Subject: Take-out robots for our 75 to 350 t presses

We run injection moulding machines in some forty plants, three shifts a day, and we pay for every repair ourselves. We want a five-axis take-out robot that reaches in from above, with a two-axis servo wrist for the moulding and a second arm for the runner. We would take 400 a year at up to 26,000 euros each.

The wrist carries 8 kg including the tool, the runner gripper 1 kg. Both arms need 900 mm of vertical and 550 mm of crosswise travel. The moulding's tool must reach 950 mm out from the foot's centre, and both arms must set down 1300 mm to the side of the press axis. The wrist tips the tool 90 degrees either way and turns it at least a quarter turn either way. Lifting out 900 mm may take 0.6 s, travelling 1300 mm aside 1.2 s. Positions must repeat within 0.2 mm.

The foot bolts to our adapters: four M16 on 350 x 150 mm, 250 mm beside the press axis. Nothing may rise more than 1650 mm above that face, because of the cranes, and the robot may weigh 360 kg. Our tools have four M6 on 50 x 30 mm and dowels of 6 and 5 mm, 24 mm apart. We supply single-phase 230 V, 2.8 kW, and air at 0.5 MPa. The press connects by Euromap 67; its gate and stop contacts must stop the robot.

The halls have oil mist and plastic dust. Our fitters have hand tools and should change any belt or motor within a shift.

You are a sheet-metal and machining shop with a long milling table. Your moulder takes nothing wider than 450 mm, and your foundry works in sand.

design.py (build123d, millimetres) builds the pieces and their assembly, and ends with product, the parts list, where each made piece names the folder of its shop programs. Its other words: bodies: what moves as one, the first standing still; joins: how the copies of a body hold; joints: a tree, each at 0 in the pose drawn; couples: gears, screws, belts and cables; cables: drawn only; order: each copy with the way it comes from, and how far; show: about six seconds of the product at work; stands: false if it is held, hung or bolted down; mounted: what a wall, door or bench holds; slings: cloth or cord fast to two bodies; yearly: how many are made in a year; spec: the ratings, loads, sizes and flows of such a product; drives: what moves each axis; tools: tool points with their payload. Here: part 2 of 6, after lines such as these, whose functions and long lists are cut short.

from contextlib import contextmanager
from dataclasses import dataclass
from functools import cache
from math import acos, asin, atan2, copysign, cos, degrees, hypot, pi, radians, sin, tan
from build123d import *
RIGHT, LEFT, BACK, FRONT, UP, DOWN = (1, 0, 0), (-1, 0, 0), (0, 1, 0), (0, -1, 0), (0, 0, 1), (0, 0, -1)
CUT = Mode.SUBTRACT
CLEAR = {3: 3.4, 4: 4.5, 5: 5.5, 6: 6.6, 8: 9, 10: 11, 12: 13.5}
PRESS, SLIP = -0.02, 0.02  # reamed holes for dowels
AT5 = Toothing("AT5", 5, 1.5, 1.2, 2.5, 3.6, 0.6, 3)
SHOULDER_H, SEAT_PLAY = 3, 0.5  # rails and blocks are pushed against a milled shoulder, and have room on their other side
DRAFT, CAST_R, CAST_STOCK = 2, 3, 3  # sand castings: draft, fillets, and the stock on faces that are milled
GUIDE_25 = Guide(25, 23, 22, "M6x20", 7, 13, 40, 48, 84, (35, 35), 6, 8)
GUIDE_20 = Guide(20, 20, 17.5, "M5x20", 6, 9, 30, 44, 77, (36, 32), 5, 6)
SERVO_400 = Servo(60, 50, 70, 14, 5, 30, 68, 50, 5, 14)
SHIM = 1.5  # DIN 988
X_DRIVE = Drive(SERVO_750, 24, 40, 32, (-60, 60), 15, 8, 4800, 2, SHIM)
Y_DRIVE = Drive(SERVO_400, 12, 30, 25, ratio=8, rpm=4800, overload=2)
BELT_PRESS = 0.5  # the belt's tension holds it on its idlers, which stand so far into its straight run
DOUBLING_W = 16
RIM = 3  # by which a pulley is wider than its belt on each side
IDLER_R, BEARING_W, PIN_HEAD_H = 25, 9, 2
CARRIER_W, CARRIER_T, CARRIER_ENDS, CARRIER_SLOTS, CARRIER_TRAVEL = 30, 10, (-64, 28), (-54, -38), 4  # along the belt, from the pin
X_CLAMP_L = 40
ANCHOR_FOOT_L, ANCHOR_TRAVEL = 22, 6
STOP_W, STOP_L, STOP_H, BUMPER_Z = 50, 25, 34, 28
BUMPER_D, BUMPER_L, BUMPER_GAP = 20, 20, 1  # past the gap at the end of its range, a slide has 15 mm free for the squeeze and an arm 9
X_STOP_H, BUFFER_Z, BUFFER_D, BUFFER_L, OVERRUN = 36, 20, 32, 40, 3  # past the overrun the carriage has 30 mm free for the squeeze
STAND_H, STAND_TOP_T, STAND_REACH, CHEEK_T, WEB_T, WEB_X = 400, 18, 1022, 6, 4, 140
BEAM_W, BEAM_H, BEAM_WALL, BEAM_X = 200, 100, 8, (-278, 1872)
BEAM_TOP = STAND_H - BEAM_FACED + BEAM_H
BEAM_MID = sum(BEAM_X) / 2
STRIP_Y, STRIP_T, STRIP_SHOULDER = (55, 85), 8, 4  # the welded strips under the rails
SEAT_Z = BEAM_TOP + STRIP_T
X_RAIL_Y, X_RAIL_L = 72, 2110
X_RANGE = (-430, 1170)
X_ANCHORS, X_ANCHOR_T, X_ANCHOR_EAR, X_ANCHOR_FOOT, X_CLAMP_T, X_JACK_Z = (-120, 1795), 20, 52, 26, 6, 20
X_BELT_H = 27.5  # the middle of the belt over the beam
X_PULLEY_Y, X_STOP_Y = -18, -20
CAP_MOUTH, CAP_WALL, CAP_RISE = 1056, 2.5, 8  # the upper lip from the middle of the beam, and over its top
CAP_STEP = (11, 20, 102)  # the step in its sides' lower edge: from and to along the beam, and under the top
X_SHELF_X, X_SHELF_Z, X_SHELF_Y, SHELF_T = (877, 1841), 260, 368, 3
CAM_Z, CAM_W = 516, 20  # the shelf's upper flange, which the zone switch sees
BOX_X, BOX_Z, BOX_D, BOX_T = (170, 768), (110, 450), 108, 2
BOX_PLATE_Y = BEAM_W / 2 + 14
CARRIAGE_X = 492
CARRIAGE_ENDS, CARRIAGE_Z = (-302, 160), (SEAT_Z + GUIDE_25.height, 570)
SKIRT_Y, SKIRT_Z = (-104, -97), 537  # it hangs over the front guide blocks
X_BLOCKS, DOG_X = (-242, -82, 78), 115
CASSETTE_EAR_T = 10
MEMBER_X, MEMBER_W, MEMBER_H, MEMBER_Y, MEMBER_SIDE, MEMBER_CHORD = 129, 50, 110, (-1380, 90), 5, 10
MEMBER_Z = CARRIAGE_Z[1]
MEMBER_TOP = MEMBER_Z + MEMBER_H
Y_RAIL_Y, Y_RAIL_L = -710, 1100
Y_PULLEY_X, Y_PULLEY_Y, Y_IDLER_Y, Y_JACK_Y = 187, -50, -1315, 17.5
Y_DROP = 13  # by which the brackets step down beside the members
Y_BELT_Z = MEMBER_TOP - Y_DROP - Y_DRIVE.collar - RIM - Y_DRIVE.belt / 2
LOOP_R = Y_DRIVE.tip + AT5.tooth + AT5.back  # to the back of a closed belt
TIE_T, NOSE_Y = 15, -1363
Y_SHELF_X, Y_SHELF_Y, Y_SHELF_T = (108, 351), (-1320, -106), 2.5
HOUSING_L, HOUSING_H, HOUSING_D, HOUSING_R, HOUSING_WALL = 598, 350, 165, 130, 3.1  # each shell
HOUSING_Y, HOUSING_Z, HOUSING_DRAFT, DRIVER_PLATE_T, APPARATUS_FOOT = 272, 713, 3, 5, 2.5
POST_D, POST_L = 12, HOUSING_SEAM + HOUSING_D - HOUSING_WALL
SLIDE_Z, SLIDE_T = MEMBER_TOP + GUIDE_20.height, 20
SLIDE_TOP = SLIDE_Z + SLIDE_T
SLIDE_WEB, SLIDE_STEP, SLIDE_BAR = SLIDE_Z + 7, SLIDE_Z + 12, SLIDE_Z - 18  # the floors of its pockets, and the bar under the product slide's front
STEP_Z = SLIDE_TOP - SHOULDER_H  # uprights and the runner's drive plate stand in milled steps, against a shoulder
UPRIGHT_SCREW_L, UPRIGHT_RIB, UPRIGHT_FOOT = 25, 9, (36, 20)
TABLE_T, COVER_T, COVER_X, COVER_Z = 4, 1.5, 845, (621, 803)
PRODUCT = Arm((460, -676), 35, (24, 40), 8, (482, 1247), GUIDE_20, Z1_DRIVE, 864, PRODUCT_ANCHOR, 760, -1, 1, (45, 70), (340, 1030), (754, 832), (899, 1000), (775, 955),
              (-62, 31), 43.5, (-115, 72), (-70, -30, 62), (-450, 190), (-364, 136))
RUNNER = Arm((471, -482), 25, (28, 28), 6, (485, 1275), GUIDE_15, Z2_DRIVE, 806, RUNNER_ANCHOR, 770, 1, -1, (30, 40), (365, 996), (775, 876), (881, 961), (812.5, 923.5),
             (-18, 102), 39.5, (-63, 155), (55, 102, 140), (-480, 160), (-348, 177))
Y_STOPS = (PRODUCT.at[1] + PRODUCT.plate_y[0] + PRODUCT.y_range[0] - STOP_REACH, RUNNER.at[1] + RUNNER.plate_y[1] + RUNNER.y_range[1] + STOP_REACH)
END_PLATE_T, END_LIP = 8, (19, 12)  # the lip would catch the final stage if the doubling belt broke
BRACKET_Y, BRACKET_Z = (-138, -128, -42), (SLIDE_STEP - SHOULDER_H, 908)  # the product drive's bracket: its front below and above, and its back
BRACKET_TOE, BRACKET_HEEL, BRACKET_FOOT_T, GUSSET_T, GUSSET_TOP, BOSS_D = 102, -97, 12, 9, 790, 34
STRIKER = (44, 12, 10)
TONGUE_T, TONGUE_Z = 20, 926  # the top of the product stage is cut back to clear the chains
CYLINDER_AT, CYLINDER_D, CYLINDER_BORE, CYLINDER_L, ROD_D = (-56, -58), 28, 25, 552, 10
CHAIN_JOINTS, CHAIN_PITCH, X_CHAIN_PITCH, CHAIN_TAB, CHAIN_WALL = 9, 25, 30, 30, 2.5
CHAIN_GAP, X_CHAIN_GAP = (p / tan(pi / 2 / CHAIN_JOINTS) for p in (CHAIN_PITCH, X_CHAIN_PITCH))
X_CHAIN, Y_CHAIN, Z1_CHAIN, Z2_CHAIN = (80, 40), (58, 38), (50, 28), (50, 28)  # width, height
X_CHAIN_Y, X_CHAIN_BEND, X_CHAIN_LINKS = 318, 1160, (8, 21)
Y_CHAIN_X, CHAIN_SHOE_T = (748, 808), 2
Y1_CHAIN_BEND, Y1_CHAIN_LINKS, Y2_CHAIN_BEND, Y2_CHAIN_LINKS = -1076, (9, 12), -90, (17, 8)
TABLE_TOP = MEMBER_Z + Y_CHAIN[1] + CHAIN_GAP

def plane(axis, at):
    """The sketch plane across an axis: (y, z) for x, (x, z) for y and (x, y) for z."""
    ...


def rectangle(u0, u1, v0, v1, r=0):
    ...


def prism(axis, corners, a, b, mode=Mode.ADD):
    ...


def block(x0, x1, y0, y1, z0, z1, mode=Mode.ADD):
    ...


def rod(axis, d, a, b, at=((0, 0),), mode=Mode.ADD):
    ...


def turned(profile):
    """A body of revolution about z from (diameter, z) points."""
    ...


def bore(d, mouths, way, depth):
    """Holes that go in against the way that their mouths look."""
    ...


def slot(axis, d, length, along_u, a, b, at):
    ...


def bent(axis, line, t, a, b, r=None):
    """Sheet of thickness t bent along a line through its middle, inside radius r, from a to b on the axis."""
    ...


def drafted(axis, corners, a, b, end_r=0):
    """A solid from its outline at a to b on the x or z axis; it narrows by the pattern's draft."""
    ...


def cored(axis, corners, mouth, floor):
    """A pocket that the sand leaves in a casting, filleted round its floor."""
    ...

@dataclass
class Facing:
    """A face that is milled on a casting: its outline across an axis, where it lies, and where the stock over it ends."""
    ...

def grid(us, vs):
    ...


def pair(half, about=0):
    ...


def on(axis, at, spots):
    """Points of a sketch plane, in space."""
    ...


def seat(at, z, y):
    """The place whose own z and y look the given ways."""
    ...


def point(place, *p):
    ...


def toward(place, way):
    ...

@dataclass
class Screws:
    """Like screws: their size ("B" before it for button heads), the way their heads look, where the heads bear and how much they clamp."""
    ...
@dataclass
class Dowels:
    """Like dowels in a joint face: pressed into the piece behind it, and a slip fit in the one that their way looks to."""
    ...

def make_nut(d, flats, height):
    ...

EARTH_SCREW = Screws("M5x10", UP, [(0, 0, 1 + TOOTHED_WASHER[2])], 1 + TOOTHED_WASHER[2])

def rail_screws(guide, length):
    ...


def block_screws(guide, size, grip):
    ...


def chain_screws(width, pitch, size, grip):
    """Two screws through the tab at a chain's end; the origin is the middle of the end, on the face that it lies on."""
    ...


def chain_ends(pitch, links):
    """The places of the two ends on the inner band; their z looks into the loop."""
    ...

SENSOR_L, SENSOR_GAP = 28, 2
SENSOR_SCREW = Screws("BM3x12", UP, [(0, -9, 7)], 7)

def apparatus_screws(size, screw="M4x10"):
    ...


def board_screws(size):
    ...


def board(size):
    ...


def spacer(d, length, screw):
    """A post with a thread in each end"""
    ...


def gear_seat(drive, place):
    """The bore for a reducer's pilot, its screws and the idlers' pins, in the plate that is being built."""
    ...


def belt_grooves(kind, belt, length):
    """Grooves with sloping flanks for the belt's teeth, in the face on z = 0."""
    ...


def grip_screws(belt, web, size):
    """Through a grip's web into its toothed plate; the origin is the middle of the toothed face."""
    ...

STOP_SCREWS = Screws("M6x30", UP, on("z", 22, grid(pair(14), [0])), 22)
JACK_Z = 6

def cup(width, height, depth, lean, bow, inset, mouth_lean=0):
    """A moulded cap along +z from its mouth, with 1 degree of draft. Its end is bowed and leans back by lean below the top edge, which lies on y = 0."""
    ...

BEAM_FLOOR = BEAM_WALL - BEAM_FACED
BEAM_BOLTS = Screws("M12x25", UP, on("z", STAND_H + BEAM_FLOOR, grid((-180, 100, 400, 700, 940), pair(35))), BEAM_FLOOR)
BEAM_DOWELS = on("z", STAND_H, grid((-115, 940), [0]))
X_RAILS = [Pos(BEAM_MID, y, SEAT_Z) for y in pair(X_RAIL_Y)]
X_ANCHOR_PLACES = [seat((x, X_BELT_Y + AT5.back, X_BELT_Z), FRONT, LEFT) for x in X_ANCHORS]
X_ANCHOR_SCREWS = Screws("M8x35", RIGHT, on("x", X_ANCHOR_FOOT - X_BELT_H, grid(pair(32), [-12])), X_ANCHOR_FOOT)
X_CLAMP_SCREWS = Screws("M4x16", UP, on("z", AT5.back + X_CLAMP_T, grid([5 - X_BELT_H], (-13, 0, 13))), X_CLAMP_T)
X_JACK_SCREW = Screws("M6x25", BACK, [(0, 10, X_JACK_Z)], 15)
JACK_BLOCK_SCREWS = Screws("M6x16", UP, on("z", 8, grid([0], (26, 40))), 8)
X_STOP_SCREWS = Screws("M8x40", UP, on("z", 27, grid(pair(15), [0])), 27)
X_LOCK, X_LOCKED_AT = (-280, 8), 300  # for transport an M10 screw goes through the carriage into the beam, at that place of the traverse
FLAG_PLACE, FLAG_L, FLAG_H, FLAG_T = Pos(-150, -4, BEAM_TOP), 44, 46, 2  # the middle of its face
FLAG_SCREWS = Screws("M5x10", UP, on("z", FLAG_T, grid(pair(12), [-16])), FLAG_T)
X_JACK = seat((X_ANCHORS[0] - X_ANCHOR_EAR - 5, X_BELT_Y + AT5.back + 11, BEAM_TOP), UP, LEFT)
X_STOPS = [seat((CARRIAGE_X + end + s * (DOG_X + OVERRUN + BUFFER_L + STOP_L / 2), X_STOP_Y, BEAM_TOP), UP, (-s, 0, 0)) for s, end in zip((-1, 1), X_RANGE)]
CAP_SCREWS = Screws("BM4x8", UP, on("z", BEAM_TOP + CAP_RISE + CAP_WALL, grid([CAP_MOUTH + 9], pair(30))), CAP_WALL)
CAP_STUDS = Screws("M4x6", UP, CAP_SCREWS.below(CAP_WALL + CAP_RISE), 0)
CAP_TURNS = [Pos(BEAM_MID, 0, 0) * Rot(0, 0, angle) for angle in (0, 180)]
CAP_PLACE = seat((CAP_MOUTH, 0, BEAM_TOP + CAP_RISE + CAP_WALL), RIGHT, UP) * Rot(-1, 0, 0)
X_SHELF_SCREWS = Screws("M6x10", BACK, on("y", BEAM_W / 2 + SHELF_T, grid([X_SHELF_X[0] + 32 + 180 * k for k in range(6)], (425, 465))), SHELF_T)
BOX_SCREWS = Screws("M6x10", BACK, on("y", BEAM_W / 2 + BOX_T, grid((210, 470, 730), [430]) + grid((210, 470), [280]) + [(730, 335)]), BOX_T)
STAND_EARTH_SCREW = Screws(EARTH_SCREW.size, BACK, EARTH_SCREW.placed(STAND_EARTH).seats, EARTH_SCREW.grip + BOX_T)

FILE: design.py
@cache
def make_beam():
    """Box section with its underside faced; the bolts into the stand are reached through holes in its top."""
    with BuildPart() as beam:
        prism("x", rectangle(*pair(BEAM_W / 2), BEAM_TOP - BEAM_H, BEAM_TOP, 12), *BEAM_X)
        prism("x", rectangle(*pair(BEAM_W / 2 - BEAM_WALL), STAND_H + BEAM_FLOOR, BEAM_TOP - BEAM_WALL, 4), *BEAM_X, CUT)
        block(*BEAM_X, *pair(BEAM_W / 2), BEAM_TOP - BEAM_H, STAND_H, CUT)
        BEAM_BOLTS.holes()
        bore(22, BEAM_BOLTS.below(BEAM_WALL - BEAM_H), UP, BEAM_WALL)
        bore(10 + SLIP, BEAM_DOWELS, DOWN, BEAM_WALL)
        bore(10, [(CARRIAGE_X + X_LOCKED_AT + X_LOCK[0], X_LOCK[1], BEAM_TOP)], UP, BEAM_WALL)
        for rail in X_RAILS:  # the strips' threads run on through the wall
            bore(6, rail_screws(GUIDE_25, X_RAIL_L).placed(rail).below(GUIDE_25.rail_grip + STRIP_T), UP, BEAM_WALL)
        for screws in (*(X_ANCHOR_SCREWS.placed(p) for p in X_ANCHOR_PLACES), *(X_STOP_SCREWS.placed(p) for p in X_STOPS), JACK_BLOCK_SCREWS.placed(X_JACK),
                       *(CAP_STUDS.placed(p) for p in CAP_TURNS), FLAG_SCREWS.placed(FLAG_PLACE), X_SHELF_SCREWS, BOX_SCREWS):
            screws.tapped(BEAM_WALL)
    return beam.part


@cache
def make_rail_strip():
    """Flat bar, stitch-welded on the beam; then both seats and their shoulders are milled in one set-up"""
    with BuildPart() as strip:
        block(*pair(X_RAIL_L / 2), *STRIP_Y, BEAM_TOP, SEAT_Z)
        block(*pair(X_RAIL_L / 2), STRIP_Y[0], X_RAIL_Y - GUIDE_25.rail_w / 2, SEAT_Z, SEAT_Z + STRIP_SHOULDER)
        rail_screws(GUIDE_25, X_RAIL_L).placed(Pos(0, X_RAIL_Y, SEAT_Z)).tapped(STRIP_T)
    return strip.part


@cache
def make_traverse_stop():
    """On the beam it carries a buffer, under the carriage it meets one."""
    with BuildPart() as stop:
        block(*pair(STOP_W / 2), *pair(STOP_L / 2), 0, X_STOP_H)
        X_STOP_SCREWS.holes(sunk=X_STOP_H - X_STOP_SCREWS.grip)
        bore(8, [(0, STOP_L / 2, BUFFER_Z)], BACK, STOP_L)
    return stop.part


@cache
def make_jack_block():
    """It takes the screw that tensions the traverse belt, and is narrow enough for the guide blocks to pass"""
    wall = X_JACK_SCREW.seats[0][1]
    with BuildPart() as jack:
        block(-11, 11, 0, 48, 0, JACK_BLOCK_SCREWS.grip)
        block(-11, 11, 0, wall, 0, X_JACK_Z + 8)
        JACK_BLOCK_SCREWS.holes()
        bore(CLEAR[6], X_JACK_SCREW.seats, BACK, wall)
    return jack.part


END_CAP = dict(width=BEAM_W + 13, height=BEAM_H + CAP_RISE - 0.5, depth=78, lean=17, bow=12, mouth_lean=31)


def end_cap_moulding():
    half, end, under = BEAM_W / 2 + 2.8, BEAM_X[1] - BEAM_MID - CAP_MOUTH + 3, -BEAM_H - CAP_RISE - 2
    crest, foot, edge = CAP_STEP
    with BuildPart() as cap:
        add(cup(inset=0, **END_CAP))
        add(cup(inset=CAP_WALL, **END_CAP), mode=CUT)
        prism("y", [(-half - 0.9, -40), (half + 0.9, -40), (half, end, 1), (-half, end, 1)], under, under + 12, CUT)  # open where the beam lies
        prism("x", [(under, -40), (1 - edge, -40), (-edge, crest, 2), (under, foot)], -BEAM_W, BEAM_W, CUT)
    return cap.part


@cache
def make_cap_spacer():
    """A hexagon with a stud below and a thread above"""
    with BuildPart() as post:
        add(make_nut(CAP_STUDS.d, 7, CAP_RISE))
        rod("z", CAP_STUDS.d, -CAP_STUDS.length, 1.5)
    return post.part


@cache
def make_end_cap():
    with BuildPart() as cap:
        add(end_cap_moulding())
        bore(CLEAR[4], CAP_SCREWS.placed(CAP_PLACE.inverse()).below(-1), toward(CAP_PLACE.inverse(), UP), CAP_WALL + 2)
    return cap.part


@cache
def make_x_belt_anchor():
    """A block on the beam with a groove for each of eight teeth; its slots let the jack screw draw the belt tight"""
    low, top, foot, half = -X_BELT_H, X_DRIVE.belt / 2 + AT5.ledge, X_ANCHOR_SCREWS.seats[0][0], X_CLAMP_L / 2
    with BuildPart() as anchor:
        block(low, top, -half, half, -X_ANCHOR_T, 0)
        block(low, -top, -half, half, 0, AT5.back)
        ear = [(low, X_ANCHOR_EAR), (foot, X_ANCHOR_EAR), (foot, half, 3.5), (top, half)]
        prism("z", ear + [(x, -y, *r) for x, y, *r in ear[::-1]], -X_ANCHOR_T, -3)
        belt_grooves(AT5, X_DRIVE.belt, X_CLAMP_L)
        X_CLAMP_SCREWS.tapped()
        slot("x", CLEAR[8], 15, True, low, foot, [p[1:] for p in X_ANCHOR_SCREWS.seats])
        bore(6, [(low + X_JACK_Z, X_ANCHOR_EAR, -11)], BACK, 15)
    return anchor.part


@cache
def make_traverse_clamp_plate():
    """Screwed along its lower edge only, so that the carriage passes over it"""
    with BuildPart() as plate:
        prism("z", rectangle(0.3 - X_BELT_H, X_DRIVE.belt / 2, *pair(X_CLAMP_L / 2), 2), AT5.back, AT5.back + X_CLAMP_T)
        X_CLAMP_SCREWS.holes()
    return plate.part


@cache
def make_switch_flag():
    """The origin switch sees it over the last 40 mm of the traverse, and loses it if the carriage overruns; its slots set the gap"""
    with BuildPart() as flag:
        bent("x", [(-28, FLAG_T / 2), (FLAG_T / 2, FLAG_T / 2), (FLAG_T / 2, FLAG_H)], FLAG_T, *pair(FLAG_L / 2))
        slot("z", CLEAR[5], 9.5, False, 0, FLAG_T, [p[:2] for p in FLAG_SCREWS.seats])
    return flag.part


X_CHAIN_PLACE = Pos(X_CHAIN_BEND, X_CHAIN_Y, X_SHELF_Z + SHELF_T + X_CHAIN[1])


def lying_chain_screws(place, section, pitch, links, shoe=0):
    """The screws at the fixed and at the moving end of a chain that lies on a shelf."""
    fixed, moving = chain_ends(pitch, links)
    screws = chain_screws(section[0], pitch, "BM5x12" if shoe else "BM5x10", 3 + shoe)
    return screws.placed(place * fixed * Pos(0, 0, -section[1])), screws.placed(place * moving * Rot(180, 0, 0))


X_CHAIN_SCREWS = lying_chain_screws(X_CHAIN_PLACE, X_CHAIN, X_CHAIN_PITCH, X_CHAIN_LINKS)


REGULATOR, REGULATOR_AT = (40, 100, 55), (1080, 335)


def on_wall(y, x, z, way=BACK):
    return seat((x, y, z), way, UP)


REGULATOR_PLACE = on_wall(BEAM_W / 2 + SHELF_T, *REGULATOR_AT)
X_SHELF_NUTS = [X_CHAIN_SCREWS[0], apparatus_screws(REGULATOR).placed(REGULATOR_PLACE)]


@cache
def make_traverse_shelf():
    """The zone switch sees its upper flange while the arms are beside the press, and loses it if the carriage overruns."""
    y, z, cam = BEAM_W / 2 + SHELF_T / 2, X_SHELF_Z + SHELF_T / 2, CAM_Z - SHELF_T / 2
    with BuildPart() as shelf:
        bent("x", [(BEAM_W / 2 + CAM_W, cam), (y, cam), (y, z), (X_SHELF_Y, z)], SHELF_T, *X_SHELF_X)
        block(CARRIAGE_X + X_RANGE[1] + OVERRUN, X_SHELF_X[1], BEAM_W / 2, X_SHELF_Y, BEAM_TOP - 20, CAM_Z, CUT)
        X_SHELF_SCREWS.holes()
        for screws in X_SHELF_NUTS:
            screws.clinched(SHELF_T)
    return shelf.part


# The controller box behind the stand
BOX_Y = (BEAM_W / 2, BEAM_W / 2 + BOX_D)
BOX_LID_SCREWS = Screws("BM4x8", BACK, on("y", BOX_Y[1], grid((BOX_X[0] + 12, BOX_X[1] - 12), (135, 280, 425))), BOX_T)
BOX_PLATE_SCREWS = Screws("M4x8", BACK, on("y", BOX_PLATE_Y + BOX_T, grid((230, 710), (160, 400))), BOX_T)
BOX_PARTS = {"Breaker": ((36, 80, 70), 2, (260, 340)), "Mains filter": ((50, 90, 45), 2, (330, 340)), "Contactor": ((45, 70, 75), 3, (400, 340)),
             "Power supply": ((60, 125, 80), 2, (480, 325)), "Processor": ((130, 180, 55), 4, (620, 290)), "Safety controller": ((45, 100, 75), 4, (262, 215))}
RELAY_BOARD, RELAY_BOARD_AT = (190, 90), (425, 199)
BOX_SOCKETS = {"Mains gland": (20, 390), "Pendant socket": (24, 300)}  # hole, height
BOX_PORT_Y, BOX_OUTLET_Z, BUTTON_AT = 160, 350, (134, 265)
PRESS_SOCKET = seat((BOX_X[0], BOX_PORT_Y, 215), LEFT, UP)
PRESS_FLANGE, PRESS_WINDOW = (56, 102, 4), (48, 74)  # Euromap 67: two 25-pole inserts in a bulkhead housing of size 32 A
PRESS_SCREWS = Screws("M4x10", UP, on("z", PRESS_FLANGE[2], grid(pair(21), pair(46))), PRESS_FLANGE[2])
EARTH_STUD = Screws("BM5x12", DOWN, [(0, 0, -BOX_T)], BOX_T + EARTH_SCREW.grip)
PLATE_EARTH, COVER_EARTH = seat((345, BOX_PLATE_Y + BOX_T, 272), BACK, LEFT), seat((240, BOX_Y[1] - BOX_T, 290), FRONT, DOWN)


@cache
def make_box_chassis():
    """Back and ends of the box, with a lip for the cover on each. It carries glands, sockets and button, so that the cover hangs on its earth lead only."""
    y0, y1, (x0, x1) = BOX_Y[0] + BOX_T / 2, BOX_Y[1] - 1.5 * BOX_T, (BOX_X[0] + BOX_T / 2, BOX_X[1] - BOX_T / 2)
    with BuildPart() as chassis:
        bent("z", [(x0 + 19, y1), (x0, y1), (x0, y0), (x1, y0), (x1, y1), (x1 - 19, y1)], BOX_T, BOX_Z[0] + 4.5, BOX_Z[1] - 4.5)
        BOX_SCREWS.holes()
        BOX_LID_SCREWS.clinched(BOX_T)
        STAND_EARTH_SCREW.holes()
        bore(7.1, [(x, BOX_Y[0], z) for x, _, z in BOX_PLATE_SCREWS.seats], FRONT, BOX_T)
        for d, z in BOX_SOCKETS.values():
            bore(d, [(BOX_X[0], BOX_PORT_Y, z)], LEFT, BOX_T)
        _, y, z = PRESS_SOCKET.position
        prism("x", rectangle(*pair(PRESS_WINDOW[0] / 2, y), *pair(PRESS_WINDOW[1] / 2, z), 2), BOX_X[0], BOX_X[0] + BOX_T, CUT)
        PRESS_SCREWS.placed(PRESS_SOCKET).clinched(BOX_T)
        bore(22, [(BOX_X[1], *BUTTON_AT)], RIGHT, BOX_T)
        bore(32, [(BOX_X[1], BOX_PORT_Y, BOX_OUTLET_Z)], RIGHT, BOX_T)
    return chassis.part


@cache
def make_box_cover():
    z0, z1, y = BOX_Z[0] + BOX_T / 2, BOX_Z[1] - BOX_T / 2, BOX_Y[1] - BOX_T / 2
    with BuildPart() as cover:
        bent("x", [(BOX_Y[0] + 1, z0), (y, z0), (y, z1), (BOX_Y[0] + 1, z1)], BOX_T, *BOX_X)
        BOX_LID_SCREWS.holes()
        EARTH_STUD.placed(COVER_EARTH).holes()
        slot("y", 4, 80, True, y - BOX_T, y + BOX_T, grid((330, 610), [z + 9 * k for z in (150, 370) for k in range(5)]))
    return cover.part


@cache
def make_box_plate():
    with BuildPart() as plate:
        prism("y", rectangle(220, 720, 150, 410, 5), BOX_PLATE_Y, BOX_PLATE_Y + BOX_T)
        BOX_PLATE_SCREWS.holes()
        EARTH_STUD.placed(PLATE_EARTH).holes()
        for size, _, at in BOX_PARTS.values():
            apparatus_screws(size).placed(on_wall(BOX_PLATE_Y + BOX_T, *at)).clinched(BOX_T)
        bore(4.2, board_screws(RELAY_BOARD).placed(on_wall(BOX_PLATE_Y - 1.6, *RELAY_BOARD_AT)).seats, FRONT, BOX_T)
        rod("y", 12, BOX_PLATE_Y, BOX_PLATE_Y + BOX_T, [(x, z) for x, _, z in BOX_SCREWS.seats if 220 < x < 720 and z < 410], CUT)
    return plate.part


@cache
def make_relay_board():
    return board(RELAY_BOARD)


@cache
def make_panel_fitting(hole, length, way_through):
    """A gland, socket or button in a round hole of the box: its collar on z = 0 and its threaded neck through the wall."""
    with BuildPart() as fitting:
        turned([(way_through, -14), (hole, -14), (hole, 0), (hole + 6, 0), (hole + 6, 3), (hole, 4), (hole - 2, length), (way_through, length)])
    return fitting.part


@cache
def make_press_socket():
    """Its flange lies on z = 0, and a locking lever along each end of its hood."""
    (w, h, t), (u, v) = PRESS_FLANGE, (side / 2 - 1 for side in PRESS_WINDOW)
    with BuildPart() as socket:
        prism("z", rectangle(*pair(w / 2), *pair(h / 2), 3), 0, t)
        prism("z", rectangle(*pair(w / 2), -41, 41, 5), t, 29)
        prism("z", rectangle(-u, u, -v, v, 2), -14, 0)
        prism("z", rectangle(-u, u, -v, v, 2), 18, 29, CUT)
        for s in (-1, 1):
            block(*pair(10, 12 * s), -33, 33, 18, 27)
            block(-14, 14, 41 * s, 52 * s, 20, 26)
        PRESS_SCREWS.holes()
    return socket.part


# ---------------------------------------------------------------- carriage and crosswise frame
X_DRIVE_PLACE = seat((0, X_PULLEY_Y, MEMBER_Z), UP, FRONT)
X_BLOCK_PLACES = [Pos(x, y, SEAT_Z) for x, y in grid(X_BLOCKS, pair(X_RAIL_Y))]
X_BLOCK_SCREWS = block_screws(GUIDE_25, "M6x20", 14)
DOGS = [seat((s * (DOG_X - STOP_L / 2), X_STOP_Y, CARRIAGE_Z[0]), DOWN, (s, 0, 0)) for s in (-1, 1)]
X_SENSOR = seat((FLAG_PLACE.position.X - FLAG_L / 2 + OVERRUN - CARRIAGE_X - X_RANGE[0], FLAG_PLACE.position.Y - SENSOR_GAP - SENSOR_L / 2, CARRIAGE_Z[0]), DOWN, BACK)
X_SENSOR_HOLE = (X_SENSOR.position.X, -41)
ZONE_PLATE_T = 6
ZONE_SENSOR = seat((0, BEAM_W / 2 + ZONE_PLATE_T, CAM_Z + SENSOR_GAP + SENSOR_L / 2), BACK, DOWN)
ZONE_PLATE_SCREWS = Screws("M5x16", BACK, on("y", BEAM_W / 2 + ZONE_PLATE_T, grid(pair(13), [sum(CARRIAGE_Z) / 2])), ZONE_PLATE_T)
EYEBOLTS, NOSE_EYEBOLT = ((-280, -25), (78, -72)), 40  # threads for two M12 in the carriage and an M8 in the nose tie; the centre of mass lies between them
Y_LOCKS = {PRODUCT: -12, RUNNER: 28}  # for transport an M6 screw goes through each slide into the near side member
Y_LOCK_X = -16
CASSETTE_SCREWS = Screws("M6x20", UP, on("z", MEMBER_Z, grid(pair(32), (-74, 38))), CASSETTE_EAR_T)
ROOT_SCREWS = Screws("M10x30", UP, on("z", MEMBER_Z + MEMBER_CHORD, grid([0], (-82, -58, 48, 74))), MEMBER_CHORD)
ROOT_DOWELS = on("z", MEMBER_Z, grid([0], (-32, 22)))
MEMBERS = [Pos(x, 0, 0) for x in pair(MEMBER_X)]
Y_RAIL = seat((0, Y_RAIL_Y, MEMBER_TOP), UP, LEFT)
TIE_SCREWS = Screws("M5x25", FRONT, on("y", MEMBER_Y[0] - TIE_T, grid(pair(14), (MEMBER_Z + 5, MEMBER_TOP - 5))), TIE_T)
NOSE_SCREWS = Screws("BM4x10", UP, on("z", MEMBER_TOP + CAP_WALL, grid((-80, 0, 80), [MEMBER_Y[0] - TIE_T / 2])), CAP_WALL)
NOSE_PLACE = seat((0, NOSE_Y, MEMBER_TOP + CAP_WALL), FRONT, UP) * Rot(-1, 0, 0)
Y_SHELF_SCREWS = Screws("BM5x12", DOWN, on("z", MEMBER_Z - Y_SHELF_T, grid(pair(12), [-1290 + 145 * k for k in range(9)])), Y_SHELF_T)
PADS = [Pos(-MEMBER_X - 5, y, MEMBER_Z) for y in (-1332, -812)]
PAD_SCREWS = Screws("BM5x12", DOWN, on("z", -5, grid([5], pair(16))), 5)
BRACKET_REACH = Y_PULLEY_X - MEMBER_X  # the brackets have their origin over the side member
MOTOR_BRACKET_SCREWS = Screws("M6x20", UP, on("z", Y_DRIVE.plate, grid(pair(16), pair(20))), Y_DRIVE.plate)
IDLER_BRACKET_SCREWS = Screws("M6x16", UP, on("z", 6, grid(pair(16), pair(13))), 6)
Y_JACK_SCREW = Screws("M6x45", BACK, [(0, Y_JACK_Y + STOP_L / 2, MEMBER_TOP + JACK_Z)], Y_JACK_Y + STOP_L / 2 - Y_PULLEY_Y - 45)
GUARD_X, GUARD_L, GUARD_H = BRACKET_REACH + 33, 98, 46
Y1_CHAIN_PLACES = [seat((x, Y1_CHAIN_BEND, MEMBER_Z + CHAIN_SHOE_T + Y_CHAIN[1]), UP, RIGHT) for x in Y_CHAIN_X]
Y2_CHAIN_PLACE = seat((Y_CHAIN_X[1], Y2_CHAIN_BEND, MEMBER_Z + Y_CHAIN[1]), UP, LEFT)
Y1_CHAIN_SCREWS = [lying_chain_screws(p, Y_CHAIN, CHAIN_PITCH, Y1_CHAIN_LINKS, CHAIN_SHOE_T) for p in Y1_CHAIN_PLACES]
Y2_CHAIN_SCREWS = lying_chain_screws(Y2_CHAIN_PLACE, Y_CHAIN, CHAIN_PITCH, Y2_CHAIN_LINKS)
TO_CARRIAGE = Pos(-CARRIAGE_X, 0, 0)
SWITCH_PLACE = Pos(208, -330, MEMBER_Z - Y_SHELF_T)
SWITCH_HOLE, SWITCH_HOLE_D = point(SWITCH_PLACE, 18, 55, Y_SHELF_T), 14
SWITCH_BRACKET_SCREWS = Screws("M4x8", DOWN, on("z", -2, grid([-12], pair(25, 15))), 2)
Y_SHELF_NUTS = [*(s[0].placed(TO_CARRIAGE) for s in (*Y1_CHAIN_SCREWS, Y2_CHAIN_SCREWS)), SWITCH_BRACKET_SCREWS.placed(SWITCH_PLACE)]
SWITCH_TILT = Pos(0, 0, -33) * Rot(-25, 0, 0)
SWITCH_SCREWS = Screws("M3x6", LEFT, on("x", 0, [(-10, 10), (10, -10)]), 2)
DRIVER_ARM_X, DRIVER_ARM = 75, (30, 40)
PLATE_Y = pair(DRIVER_PLATE_T / 2, HOUSING_Y)
ARM_FOOT_SCREWS = Screws("M8x45", UP, on("z", MEMBER_Z + 30, grid([0], (38, 72))), 30)
ARM_END_SCREWS = Screws("M6x16", BACK, on("y", PLATE_Y[1], grid([0], pair(11, MEMBER_Z + DRIVER_ARM[1] / 2))), DRIVER_PLATE_T)
DRIVER_ARMS = [Pos(x, 0, 0) for x in pair(DRIVER_ARM_X)]


def outboard(s, y):
    """The place of a bracket on the near (1) or far (-1) side member."""
    return Pos(s * MEMBER_X, y, MEMBER_TOP) * Rot(0, 0, 90 - 90 * s)


def guard_screws(half):
    return Screws("M3x16", UP, on("z", Y_DRIVE.plate - Y_DROP, grid([GUARD_X - 9], pair(half))), Y_DRIVE.plate)


def cassette(stem, play):
    """The outline of the traverse drive's plate: a bar for the idlers across a stem for the reducer."""
    (y0, y1), bar, half, inner, outer = (stem[0] - play, stem[1] + play), 88 + play, 44 + play, 8 - play, 8 + play
    side = [(half, y0, outer), (half, -34 - play, inner), (bar, -34 - play, outer), (bar, 26 + play, outer), *[(half, 26 + play, inner), (half, y1, outer)] * (y1 > 30)]
    return side + [(-x, y, r) for x, y, r in side[::-1]]


CASSETTE_BODY, CASSETTE_EARS = (-62, 26), (-84, 48)


@cache
def make_traverse_drive_plate():
    """It hangs in the carriage by its ears, and lifts out with motor, reducer, pulley and idlers"""
    with BuildPart() as plate:
        prism("z", cassette(CASSETTE_BODY, 0), MEMBER_Z - X_DRIVE.plate, MEMBER_Z)
        prism("z", cassette(CASSETTE_EARS, 0), MEMBER_Z - CASSETTE_EAR_T, MEMBER_Z)
        gear_seat(X_DRIVE, X_DRIVE_PLACE)
        CASSETTE_SCREWS.holes()
    return plate.part


CARRIAGE_PARTING, CARRIAGE_WEB = CARRIAGE_Z[0] - CAST_STOCK, CARRIAGE_Z[0] + 11
CARRIAGE_POCKET = [(-162, -90, 8), (-162, 90, 8), (-210, 90, 8), (-210, 40, 6), (-262, 40, 8), (-262, -30, 8), (-210, -30, 6), (-210, -90, 8)]
CARRIAGE_FACINGS = [Facing("underside", "z", rectangle(CARRIAGE_ENDS[0] - 20, CARRIAGE_ENDS[1] + 20, SKIRT_Y[1], BEAM_W / 2 + 20), CARRIAGE_Z[0], SKIRT_Z),
                    Facing("opening", "z", cassette(CASSETTE_BODY, 0.3), CARRIAGE_Z[0] - 0.5, MEMBER_Z),
                    Facing("seat of the drive", "z", cassette(CASSETTE_EARS, 0.3), MEMBER_Z - CASSETTE_EAR_T, MEMBER_Z)]


@cache
def make_carriage_casting():
    """A thick frame round the opening for the traverse drive, with a skirt in front and a pocket in its overhang."""
    plan, top = rectangle(*CARRIAGE_ENDS, SKIRT_Y[0], BEAM_W / 2 + CAST_STOCK, 8), MEMBER_Z + CAST_STOCK
    with BuildPart() as casting:
        add(drafted("z", plan, CARRIAGE_PARTING, SKIRT_Z))
        cored("z", rectangle(CARRIAGE_ENDS[0] - 20, CARRIAGE_ENDS[1] + 20, SKIRT_Y[1] + CAST_STOCK, BEAM_W / 2 + 20), SKIRT_Z, CARRIAGE_PARTING)
        add(drafted("z", plan, CARRIAGE_PARTING, top))
        cored("z", CARRIAGE_POCKET, top, CARRIAGE_WEB)
        add(drafted("z", cassette(CASSETTE_BODY, -CAST_STOCK), top, CARRIAGE_PARTING), mode=CUT)
    return casting.part


@cache
def make_carriage():
    """Top, underside and back are milled, and so is the opening that takes the traverse drive"""
    under = CARRIAGE_Z[0]
    with BuildPart() as carriage:
        add(make_carriage_casting())
        split(bisect_by=plane("z", MEMBER_Z), keep=Keep.BOTTOM)
        split(bisect_by=plane("y", BEAM_W / 2), keep=Keep.TOP)
        for facing in CARRIAGE_FACINGS:
            facing.cut()
        rod("z", 12, *CARRIAGE_Z, EYEBOLTS, CUT)
        rod("z", CLEAR[10], *CARRIAGE_Z, [X_LOCK], CUT)
        CASSETTE_SCREWS.tapped(MEMBER_Z - CASSETTE_EAR_T - under)
        bore(9, [(*X_SENSOR_HOLE, MEMBER_Z)], UP, MEMBER_Z - under)
        for place in X_BLOCK_PLACES:
            X_BLOCK_SCREWS.placed(place).holes(sunk=MEMBER_Z - under - X_BLOCK_SCREWS.grip)
        for screws in (*(ROOT_SCREWS.placed(p) for p in MEMBERS), *(ARM_FOOT_SCREWS.placed(p) for p in DRIVER_ARMS)):
            screws.tapped(MEMBER_Z - under)
        for screws in (*(X_STOP_SCREWS.placed(p) for p in DOGS), SENSOR_SCREW.placed(X_SENSOR), ZONE_PLATE_SCREWS):
            screws.tapped()
        bore(8 + PRESS, [point(p, *d) for p in MEMBERS for d in ROOT_DOWELS], UP, MEMBER_Z - under)
    return carriage.part


@cache
def make_zone_plate():
    """It holds the zone switch behind the carriage"""
    y = (BEAM_W / 2, BEAM_W / 2 + ZONE_PLATE_T)
    with BuildPart() as plate:
        prism("y", rectangle(-22, 22, CAM_Z + 6, MEMBER_Z - 2, 3), *y)
        ZONE_PLATE_SCREWS.holes()
        SENSOR_SCREW.placed(ZONE_SENSOR).tapped(ZONE_PLATE_T)
    return plate.part


MEMBER_VOID = rectangle(*pair(MEMBER_W / 2 - MEMBER_SIDE), MEMBER_Z + MEMBER_CHORD, MEMBER_TOP - MEMBER_CHORD, 4)
MEMBER_SHOULDER = rectangle(GUIDE_20.rail_w / 2, GUIDE_20.rail_w / 2 + 5, *pair(Y_RAIL_L / 2, Y_RAIL_Y))


@cache
def make_side_member():
    """An extrusion with thick chords for the threads; both sides take the same piece. Underside, top and the rail's shoulder are milled, and stay free of paint where they seat."""
    with BuildPart() as member:
        block(*pair(MEMBER_W / 2), *MEMBER_Y, MEMBER_Z, MEMBER_TOP)
        prism("y", MEMBER_VOID, *MEMBER_Y, CUT)
        prism("z", MEMBER_SHOULDER, MEMBER_TOP, MEMBER_TOP + SHOULDER_H)
        bore(6, [(Y_LOCK_X, arm.at[1] + y, MEMBER_TOP) for arm, y in Y_LOCKS.items()], UP, MEMBER_CHORD + 4)
        ROOT_SCREWS.holes()
        bore(18, ROOT_SCREWS.below(MEMBER_CHORD - MEMBER_H), UP, MEMBER_CHORD)
        bore(8 + SLIP, ROOT_DOWELS, DOWN, MEMBER_CHORD)
        TIE_SCREWS.tapped()
        for screws in (rail_screws(GUIDE_20, Y_RAIL_L).placed(Y_RAIL), Y_SHELF_SCREWS, MOTOR_BRACKET_SCREWS.placed(Pos(0, Y_PULLEY_Y, MEMBER_TOP)),
                       IDLER_BRACKET_SCREWS.placed(Pos(0, Y_IDLER_Y, MEMBER_TOP)), *(STOP_SCREWS.placed(Pos(0, y, MEMBER_TOP)) for y in (*Y_STOPS, Y_JACK_Y)),
                       *(PAD_SCREWS.placed(Pos(MEMBER_X, 0, 0) * p) for p in PADS)):
            screws.tapped(MEMBER_CHORD + 4)
    return member.part


@cache
def make_nose_tie():
    """It joins the side members under the nose"""
    y = (MEMBER_Y[0] - TIE_T, MEMBER_Y[0])
    with BuildPart() as tie:
        block(*pair(MEMBER_X + MEMBER_W / 2), *y, MEMBER_Z, MEMBER_TOP)
        prism("y", rectangle(-95, 95, MEMBER_Z + 25, MEMBER_TOP - 25, 15), *y, CUT)
        for place in MEMBERS:
            TIE_SCREWS.placed(place).holes()
        NOSE_SCREWS.tapped()
        bore(8, [(NOSE_EYEBOLT, sum(y) / 2, MEMBER_TOP)], UP, 25)
    return tie.part


NOSE = dict(width=400, height=MEMBER_H + 7, depth=80, lean=40, bow=14)


def nose(inset):
    """The lower middle of its front is cut back to a facet."""
    with BuildPart() as solid:
        add(cup(inset=inset, **NOSE))
        facet = Plane((0, -65, 71.5), z_dir=(0, -sin(radians(25)), cos(radians(25))))
        split(bisect_by=facet.offset(-inset), keep=Keep.BOTTOM)
    return solid.part


@cache
def make_nose():
    with BuildPart() as cover:
        add(nose(0))
        add(nose(CAP_WALL), mode=CUT)
        bore(CLEAR[4], NOSE_SCREWS.placed(NOSE_PLACE.inverse()).below(-1), toward(NOSE_PLACE.inverse(), UP), CAP_WALL + 2)
    return cover.part


@cache
def make_lashing_pad():
    """Under the far member, where the frame rests in its crate."""
    with BuildPart() as pad:
        prism("z", rectangle(-30, 30, -28, 28, 4), -5, 0)
        PAD_SCREWS.holes()
    return pad.part


def stepped_bracket(half):
    """Its foot lies on the side member, and its plate steps down outside."""
    edge, end, t = MEMBER_W / 2 + 0.5, GUARD_X + 2, Y_DRIVE.plate
    prism("y", [(-MEMBER_W / 2, 0), (edge, 0), (edge, -Y_DROP), (end, -Y_DROP), (end, t - Y_DROP), (edge + t, t - Y_DROP), (edge + t, t), (-MEMBER_W / 2, t)], -half, half)

@cache
def make_y_motor_bracket():
    """It slides on its slots as the jack screw tensions the belt."""
    face, half = Y_DRIVE.plate - Y_DROP, SERVO_400.square / 2 + 0.5
    with BuildPart() as bracket:
        stepped_bracket(45)
        prism("z", rectangle(*pair(half, BRACKET_REACH), -half, half, 4), face, Y_DRIVE.plate, CUT)
        gear_seat(Y_DRIVE, Pos(BRACKET_REACH, 0, face))
        slot("z", CLEAR[6], 14, False, 0, Y_DRIVE.plate, [p[:2] for p in MOTOR_BRACKET_SCREWS.seats])
        guard_screws(38).holes()
        for way in (BACK, FRONT):
            Screws("M6x12", way, [(0, 45 * way[1], JACK_Z)], 0).tapped()
    return bracket.part


@cache
def make_y_idler_bracket():
    with BuildPart() as bracket:
        stepped_bracket(20)
        IDLER_BRACKET_SCREWS.holes(sunk=Y_DRIVE.plate - IDLER_BRACKET_SCREWS.grip)
        guard_screws(15).holes()
        bore(Y_DRIVE.bearing.seat - 0.01, [(BRACKET_REACH, 0, -Y_DROP)], DOWN, Y_DRIVE.plate)
    return bracket.part


@cache
def make_pulley_guard():
    x, z = GUARD_X + COVER_T / 2, -Y_DROP - COVER_T / 2
    with BuildPart() as guard:
        bent("y", [(GUARD_X - 15, z), (x, z), (x, -Y_DROP - GUARD_H), (GUARD_X - 15, -Y_DROP - GUARD_H)], COVER_T, *pair(GUARD_L / 2))
        for half in (15, 38):
            guard_screws(half).clinched(COVER_T)
    return guard.part


@cache
def make_crosswise_shelf():
    with BuildPart() as shelf:
        prism("z", rectangle(*Y_SHELF_X, *Y_SHELF_Y, 3), MEMBER_Z - Y_SHELF_T, MEMBER_Z)
        Y_SHELF_SCREWS.placed(MEMBERS[1]).holes()
        for screws in Y_SHELF_NUTS:
            screws.clinched(Y_SHELF_T)
        bore(SWITCH_HOLE_D, [SWITCH_HOLE], UP, Y_SHELF_T)
    return shelf.part


SHOE_W = Y_CHAIN_X[1] - Y_CHAIN_X[0] + Y_CHAIN[0] + 5


def shoe_place(k):
    """Under the lower (0) or upper (1) ends of the pair of chains."""
    return Pos(sum(Y_CHAIN_X) / 2, Y1_CHAIN_BEND + Y1_CHAIN_LINKS[k] * CHAIN_PITCH, (MEMBER_Z, TABLE_TOP)[k])


def chain_shoe(k, length):
    x, z = SHOE_W / 2 + CHAIN_SHOE_T / 2, CHAIN_SHOE_T / 2
    with BuildPart() as shoe:
        bent("y", [(-x, Y_CHAIN[1] + 4), (-x, z), (x, z), (x, Y_CHAIN[1] + 4)], CHAIN_SHOE_T, -2, length)
        if length > 60:
            prism("x", [(45, Y_CHAIN[1] + 4), (length, Y_CHAIN[1] + 4), (length, 20)], -SHOE_W, SHOE_W, CUT)
        for screws in Y1_CHAIN_SCREWS:
            screws[k].placed(shoe_place(k).inverse()).holes()
    return shoe.part


@cache
def make_lower_chain_shoe():
    return chain_shoe(0, 100)


@cache
def make_upper_chain_shoe():
    return chain_shoe(1, CHAIN_TAB - 5)


@cache
def make_switch_bracket():
    with BuildPart() as bracket:
        bent("y", [(-22, -1), (1, -1), (1, -54)], 2, -20, 50)
        prism("x", [(18, -54), (50, -54), (50, -16)], -1, 3, CUT)
        SWITCH_BRACKET_SCREWS.holes()
        SWITCH_SCREWS.placed(SWITCH_TILT).holes()
    return bracket.part


@cache
def make_vacuum_switch():
    with BuildPart() as switch:
        prism("x", rectangle(-16, 16, -16, 16, 2), 2, 40)
        block(39.5, 40, -12, 12, -2, 12, CUT)
        SWITCH_SCREWS.tapped(6)
    return switch.part


# The driver unit: a plate between two shells. Drivers and board are on its back, where the rear shell comes off alone
DRIVER_Z = HOUSING_Z + 52
DRIVER_X = {"Y2": -176, "X": -112, "Y1": -48, "Z1": 16, "Z2": 80, "swivel": 131, "flip": 180, "resistor": 155.5}
DRIVERS = {"Driver 750 W": ((65, 150, 110), 3, BACK, ("X", "Z1")), "Driver 400 W": ((45, 150, 110), 3, BACK, ("Y2", "Y1", "Z2")),
           "Driver 100 W": ((40, 150, 100), 3, BACK, ("swivel", "flip")), "Braking resistor": ((40, 150, 28), 1, FRONT, ("resistor",))}
IO_BOARD, IO_BOARD_AT = (130, 90), (-150, 606)
MANIFOLD, MANIFOLD_AT = (40, 84, 40), (140, 610)
MANIFOLD_PLACE = seat((MANIFOLD_AT[0], PLATE_Y[1], MANIFOLD_AT[1]), BACK, RIGHT)
DRIVER_EARTH = seat((75, PLATE_Y[1], 650), BACK, DOWN)
PLATE_WINDOW, PLATE_WINDOW_Z = (100, 60, 12), 632
FAN_AT, FAN = (245, HOUSING_Z), 60
FAN_SCREWS = Screws("M4x30", UP, on("z", 25, grid(pair(25), pair(25))), 25)
POSTS = grid((209, -225), pair(52))  # on a shell, about its middle
SHELL_PLACES = [seat((0, y, HOUSING_Z), way, UP) for y, way in zip(PLATE_Y, (FRONT, BACK))]
POST_SCREWS = Screws("M5x12", DOWN, on("z", -DRIVER_PLATE_T, POSTS), DRIVER_PLATE_T)
SHELL_SCREWS = Screws("BM5x12", UP, on("z", HOUSING_D, POSTS), HOUSING_WALL)
WINDOW_W, WINDOWS_X, WINDOW_Y = 44, (-176.5, 0, 176.5), -82
SHELL_WINDOWS = [*(rectangle(*pair(DRIVER_ARM[0] / 2 + 4, x), *pair(DRIVER_ARM[1] / 2 + 4, MEMBER_Z + DRIVER_ARM[1] / 2 - HOUSING_Z), 6) for x in pair(DRIVER_ARM_X)),
                 *(rectangle(*pair(WINDOW_W / 2, x), *pair(WINDOW_W / 2, WINDOW_Y), 6) for x in WINDOWS_X)]
SHELL_NOTCH = rectangle(-10, 60, -10, 85, 8)
VENT_W, VENT_L, VENT_TILT, VENT_ROWS = 5, 124, 54, [22 + 16 * k for k in range(7)]
X_CHAIN_TOP = X_CHAIN_PLACE.position.Z + X_CHAIN_GAP


def driver_place(way, x, z=DRIVER_Z):
    return on_wall(PLATE_Y[way == BACK], x, z, way)


@cache
def make_driver_arm():
    half, top = DRIVER_ARM[0] / 2, MEMBER_Z + DRIVER_ARM[1]
    with BuildPart() as arm:
        block(-half, half, CASSETTE_BODY[1] + 2, PLATE_Y[0], MEMBER_Z, top)
        prism("x", rectangle(100, PLATE_Y[0] - 30, MEMBER_Z + 8, top - 8, 8), -half, half, CUT)
        ARM_FOOT_SCREWS.holes(sunk=10)
        ARM_END_SCREWS.tapped()
    return arm.part


@cache
def make_driver_plate():
    """Its tongue reaches down to the moving end of the traverse chain."""
    z = X_CHAIN_TOP - DRIVER_PLATE_T / 2
    with BuildPart() as plate:
        prism("y", rectangle(*pair(HOUSING_L / 2 - 1), *pair(HOUSING_H / 2 - 1, HOUSING_Z), HOUSING_R - 1), *PLATE_Y)
        bent("x", [(HOUSING_Y, MEMBER_Z), (HOUSING_Y, z), (X_CHAIN_Y + X_CHAIN[0] / 2, z)], DRIVER_PLATE_T, -45, 45)
        X_CHAIN_SCREWS[1].placed(TO_CARRIAGE).tapped(DRIVER_PLATE_T)
        prism("y", rectangle(*pair(PLATE_WINDOW[0] / 2), *pair(PLATE_WINDOW[1] / 2, PLATE_WINDOW_Z), PLATE_WINDOW[2]), *PLATE_Y, CUT)
        rod("y", FAN - 4, *PLATE_Y, [FAN_AT], CUT)
        FAN_SCREWS.placed(driver_place(BACK, *FAN_AT)).tapped(DRIVER_PLATE_T)
        for place in DRIVER_ARMS:
            ARM_END_SCREWS.placed(place).holes()
        for place in SHELL_PLACES:
            POST_SCREWS.placed(place).holes()
        for size, _, way, axes in DRIVERS.values():
            for axis in axes:
                apparatus_screws(size).placed(driver_place(way, DRIVER_X[axis])).tapped(DRIVER_PLATE_T)
        EARTH_SCREW.placed(DRIVER_EARTH).tapped(DRIVER_PLATE_T)
        apparatus_screws(MANIFOLD).placed(MANIFOLD_PLACE).tapped(DRIVER_PLATE_T)
        bore(4.2, board_screws(IO_BOARD).placed(on_wall(PLATE_Y[0] - 1.6, *IO_BOARD_AT)).seats, FRONT, DRIVER_PLATE_T)
    return plate.part


@cache
def make_shell_post():
    return spacer(POST_D, POST_L, "M5x9")


def housing(inset):
    """One half of the driver housing along +z from the seam: drafted sides, a broad bevel, and a raised pad at each end beside the seam."""
    bevel, draft = 36, tan(radians(HOUSING_DRAFT))
    rise = HOUSING_D - bevel - inset * tan(radians(21))
    with BuildPart() as pads:
        with BuildSketch(Plane.XY.offset(-inset)):
            RectangleRounded(HOUSING_L + 8 - 2 * inset * (1 - draft), HOUSING_H - 2 * HOUSING_R - 2 * inset, 7 - inset)
        extrude(amount=55, taper=HOUSING_DRAFT)
        fillet(pads.faces().sort_by(Axis.Z)[-1].edges(), 3.5 - inset)
    with BuildPart() as solid:
        with BuildSketch(Plane.XY.offset(-inset)):
            RectangleRounded(HOUSING_L - 2 * inset * (1 - draft), HOUSING_H - 2 * inset * (1 - draft), HOUSING_R - inset * (1 - draft))
        extrude(amount=rise + inset, taper=HOUSING_DRAFT)
        extrude(solid.faces().sort_by(Axis.Z)[-1], HOUSING_D - inset - rise, taper=45)
        fillet([e for e in solid.edges() if abs(e.center().Z - rise) < 0.01 or e.center().Z > HOUSING_D - inset - 0.01], 10 - inset)
        add(pads.part)
    return solid.part


def vent_place(s):
    """The middle of the rounded upper corner; z looks out of it."""
    return seat((s * (HOUSING_L / 2 - HOUSING_R), HOUSING_H / 2 - HOUSING_R, 0), (s * sin(radians(VENT_TILT)), cos(radians(VENT_TILT)), 0), UP)


def driver_shell(way):
    """Front and rear are formed alike, and trimmed differently."""
    with BuildPart() as shell:
        add(housing(0))
        add(housing(HOUSING_WALL), mode=CUT)
        if way == FRONT:
            for window in SHELL_WINDOWS:  # for the arms and the cables
                prism("z", window, HOUSING_D - 50, HOUSING_D + 1, CUT)
        else:
            prism("y", SHELL_NOTCH, -HOUSING_H / 2 - 1, 20 - HOUSING_H / 2, CUT)  # for the traverse chain's cables
        for s in (-1, 1):
            with BuildSketch(Plane(vent_place(s)).offset(HOUSING_R - 30)):
                with Locations(*grid([0], VENT_ROWS)):
                    SlotOverall(VENT_L, VENT_W)
            extrude(amount=35, mode=CUT)
        SHELL_SCREWS.holes()
    return shell.part


@cache
def make_front_driver_shell():
    return driver_shell(FRONT)


@cache
def make_rear_driver_shell():
    return driver_shell(BACK)


@cache
def make_io_board():
    return board(IO_BOARD)


@cache
def make_fan():
    with BuildPart() as fan:
        prism("z", rectangle(*pair(FAN / 2), *pair(FAN / 2), 4), 0, 25)
        rod("z", FAN - 3, 0, 25, mode=CUT)
        rod("z", 26, 2, 23)
        with PolarLocations(19, 7):
            with Locations(Pos(0, 0, 12.5) * Rot(35, 0, 0)):
                Box(19.6, 1.5, 16)
        FAN_SCREWS.holes()
    return fan.part


# ---------------------------------------------------------------- slides and telescopic arms
def from_beam(arm):
    return Pos(-arm.at[0], -arm.at[1], 0)


def rails_x(arm):
    return pair(MEMBER_X, CARRIAGE_X - arm.at[0])


def y_block_places(arm):
    return [seat((x, y, MEMBER_TOP), UP, LEFT) for x, y in grid(rails_x(arm), arm.y_blocks)]


def z_guide_place(arm, s, z):
    """On the middle frame's face toward the upright (-1) or toward the final stage (1)."""
    return seat((s * arm.half_w, 0, z), (s, 0, 0), BACK)


def upright_block_screws(arm):
    return block_screws(arm.guide, f"M{arm.guide.block_d}x{UPRIGHT_SCREW_L}", arm.upright_t)


def on_tongue(arm, z):
    return arm is PRODUCT and z > TONGUE_Z


def stage_block_screws(arm, z):
    length, d = 16 if on_tongue(arm, z) else arm.stage[0] - 5, arm.guide.block_d
    return block_screws(arm.guide, f"M{d}x{length}", length - d).placed(z_guide_place(arm, 1, z))


def upright_toe(arm):
    return -arm.face - arm.upright_t - UPRIGHT_FOOT[0]


def upright_half(arm):
    """Of its foot, as cast."""
    return max(arm.stage[1] / 2 + CAST_STOCK, 29)


def upright_screws(arm):
    return Screws("M6x35", UP, on("z", STEP_Z + UPRIGHT_FOOT[1], grid(pair(8, upright_toe(arm) + 16), pair(upright_half(arm) - 9))), UPRIGHT_FOOT[1])


def upright_top(arm):
    return arm.z[1] + arm.z_range[0] - BUMPER_GAP - BUMPER_L


def lower_bumpers(arm):
    """On the upright; the upper end plate comes down on them."""
    return [Pos(-arm.face - arm.upright_t / 2, y, upright_top(arm)) for y in (pair(26) if arm is PRODUCT else [0])]


def upper_bumper(arm):
    """Under the drive plate's tongue or a post; the plate on the middle frame's foot comes up against it."""
    x, y = point(z_drive_place(arm), 0, -arm.drive.rise, (arm.drive.boss - arm.drive.plate) / 2 + 1)[:2] if arm is PRODUCT else (-arm.face - arm.upright_t / 2, -arm.stage[1] / 2 - 9)
    return seat((x, y, arm.z[0] + arm.z_range[1] + BUMPER_GAP + BUMPER_L), DOWN, BACK)


def striker_places(arm):
    """Under the slide's outer edge: over the far rail at the nose, over both rails at the root."""
    return [Pos(x, arm.plate_y[arm is RUNNER] - arm.side * STRIKER[1] / 2, SLIDE_Z) * Rot(0, 0, 180 * (arm is PRODUCT)) for x in rails_x(arm)[:1 + (arm is RUNNER)]]


def z_drive_place(arm):
    y = arm.belt_back - BELT_PRESS + IDLER_R + arm.drive.rise
    return seat((arm.hand * arm.drive.reach, arm.side * y, arm.drive_z), (arm.hand, 0, 0), (0, arm.side, 0))


def drive_plate_screws(arm):
    """From below, through the slide."""
    if arm is PRODUCT:
        return Screws("M6x30", DOWN, on("z", SLIDE_BAR + 7, grid(pair(10, BRACKET_TOE - 20), pair(8, BRACKET_HEEL - 17))), BRACKET_Z[0] - SLIDE_BAR - 7)
    x, y, _ = point(z_drive_place(arm), 0, 0, -arm.drive.plate / 2)
    return Screws("M6x20", DOWN, on("z", SLIDE_Z + 7, grid([x], [y + k for k in (-22, -3, 16)])), STEP_Z - SLIDE_Z - 7)


def table_screws(arm):
    return Screws("M6x16", UP, on("z", SLIDE_TOP + TABLE_T, grid(rails_x(arm)[1:], arm.table_screws)), TABLE_T)


def lock_at(arm):
    return rails_x(arm)[1] + Y_LOCK_X, Y_LOCKS[arm]


def y_grip_place(arm):
    """On the toothed side of the crosswise belt's outer run; z looks outward."""
    return seat((CARRIAGE_X - arm.at[0] + arm.hand * (Y_PULLEY_X + LOOP_R - AT5.back), arm.y_grip, Y_BELT_Z), (arm.hand, 0, 0), (0, -arm.hand, 0))


def up_sensor_place(arm):
    """At the top of the stroke it faces the lower clamp plate, and tells the safety controller that the arm is up."""
    y = arm.belt_back + arm.anchor.plate + SENSOR_GAP + SENSOR_L / 2
    return seat((0, arm.side * y, HANGER_Z if arm is PRODUCT else SLIDE_Z), DOWN, (0, -arm.side, 0))


def anchor_places(arm):
    length = arm.anchor.length
    top = arm.z[1] - 4 - length / 2
    return [seat((0, arm.side * (arm.front + arm.anchor.thick), z), (0, arm.side, 0), way) for z, way in ((top - arm.belt_l + length, DOWN), (top, UP))]


def anchor_screws(arm):
    """The belt draws the ends of the slots against them."""
    anchor = arm.anchor
    return Screws(anchor.foot_screw, UP, on("z", anchor.foot - anchor.thick, grid(pair(arm.drive.belt / 4 + 2), [(ANCHOR_TRAVEL - anchor.length - ANCHOR_FOOT_L) / 2])), anchor.foot)


def jack_screw(arm):
    return Screws(f"M{arm.anchor.jack}x25", UP, [(0, arm.side * (arm.front + arm.anchor.jack_z), arm.z[1] + END_PLATE_T)], END_PLATE_T + 4)


def frame_y(arm, inset=0):
    """The middle frame's lower and upper face in y, or lines so far inside them."""
    return sorted((arm.side * (arm.front - inset), -arm.side * (arm.rear - inset)))


def end_screws(arm, s):
    """Into the corners of the middle frame's top (1) or bottom (-1)."""
    return Screws(f"M{arm.guide.block_d}x20", (0, 0, s), on("z", arm.z[s > 0] + s * END_PLATE_T, grid(pair(arm.half_w - 5), frame_y(arm, 5))), END_PLATE_T)


def doubling_z(arm):
    return arm.z[0] + 33, arm.z[1] - 32


def carrier_places(arm):
    """At the lower and the upper doubling idler; y looks toward the frame's end."""
    return [seat((0, -arm.side * arm.rear, z), (0, -arm.side, 0), way) for z, way in zip(doubling_z(arm), (DOWN, UP))]


def carrier_screws(k):
    """The lower carrier (0) lies with the ends of its slots against them; the upper one (1) hangs on its jack screw."""
    return Screws("M5x20", UP, on("z", CARRIER_T, [(0, y + CARRIER_TRAVEL / 2 * (1 - k)) for y in CARRIER_SLOTS]), CARRIER_T)


def carrier_jack(arm):
    top = arm.z[1] + END_PLATE_T
    return Screws("M4x20", UP, [(0, -arm.side * (arm.rear + CARRIER_T / 2), top)], top - doubling_z(arm)[1] - CARRIER_ENDS[1])


def doubling_y(arm):
    return -arm.side * (arm.rear + CARRIER_T + SHIM + RIM + DOUBLING_W / 2)


def doubling_grip_place(arm, s):
    """On the upright (-1) or on the final stage (1)."""
    return Pos(0, 0, arm.grips[s > 0]) * Rot(0, 90 - 90 * s, 0)


def doubling_plate_place(arm):
    return seat((LOOP_R - AT5.back, doubling_y(arm), 0), RIGHT, UP)


def grip_foot_screws(arm):
    grip = arm.rear + 3 - arm.stage[1] / 2
    return Screws(f"M4x{16 if grip < 10 else 20}", (0, -arm.side, 0), on("y", -arm.side * (arm.rear + 3), grid([arm.face + 10], pair(6))), grip)


def grip_dowels(arm):
    """They take the twist of the belt's pull, which acts beside the foot."""
    return Dowels(5, 14, (0, -arm.side, 0), on("y", -arm.side * arm.stage[1] / 2, grid([arm.face + 10], pair(17))), 6)


STRIKER_SCREWS = Screws("M4x20", UP, on("z", 11, grid(pair(14), [-1.5])), 11)
BUMPER_POST_SCREW = Screws("M6x20", UP, [(*tuple(upper_bumper(RUNNER).position)[:2], SLIDE_Z + 10)], 10)
Y_BLOCK_SCREWS = block_screws(GUIDE_20, "M5x16", 11)
HANGER_Z, HANGER_Y, HANGER_T = 660, (-131, -100, -56), 2  # of the product arm's switch
SWITCH_HANGER_SCREWS = Screws("M4x8", DOWN, on("z", SLIDE_BAR - HANGER_T, grid(pair(7), [-118])), HANGER_T)
Y_GRIP_T, DOUBLING_WEB = 12, 22
Y_GRIP_SCREWS = Screws("M6x25", RIGHT, on("x", SLIDE_TOP - 7 - Y_BELT_Z, grid(pair(15), [AT5.back + Y_GRIP_T / 2])), 13)
Y_CLAMP_SCREWS = grip_screws(Y_DRIVE.belt, Y_GRIP_T, "M4x20")
DOUBLING_SCREWS = grip_screws(DOUBLING_W, DOUBLING_WEB, "M4x30")
CYLINDER_PLACE = Pos(*CYLINDER_AT, SLIDE_TOP)
CYLINDER_SCREWS = Screws("M6x20", UP, on("z", 8, [(-22, -11), (2, -25)]), 8)
SLIDE_EARTH = {PRODUCT: seat((rails_x(PRODUCT)[1], -50, SLIDE_TOP + TABLE_T), UP, RIGHT), RUNNER: seat((70, 145, SLIDE_TOP), UP, RIGHT)}
TABLE_EARTH_SCREW = Screws("M5x16", UP, EARTH_SCREW.placed(SLIDE_EARTH[PRODUCT]).seats, EARTH_SCREW.grip + TABLE_T)
SLIDE_BUMPER = seat((rails_x(PRODUCT)[0], PRODUCT.plate_y[1], SLIDE_Z + SLIDE_T / 2), BACK, UP)
SLIDE_PARTING = SLIDE_Z - CAST_STOCK
# The slides' windows round the arms, and the pockets in their tops with their floors
WINDOWS = {PRODUCT: [(131, -43, 6), (65, -43, 4), (65, -92, 6), (-39, -92, 6), (-39, -48, 6), (-68, -26, 6)],
           RUNNER: [(-46, 20, 6), (-24.5, 33, 4), (-24.5, 60, 4), (45, 60, 4), (45, 93, 6), (113, 93, 6)]}
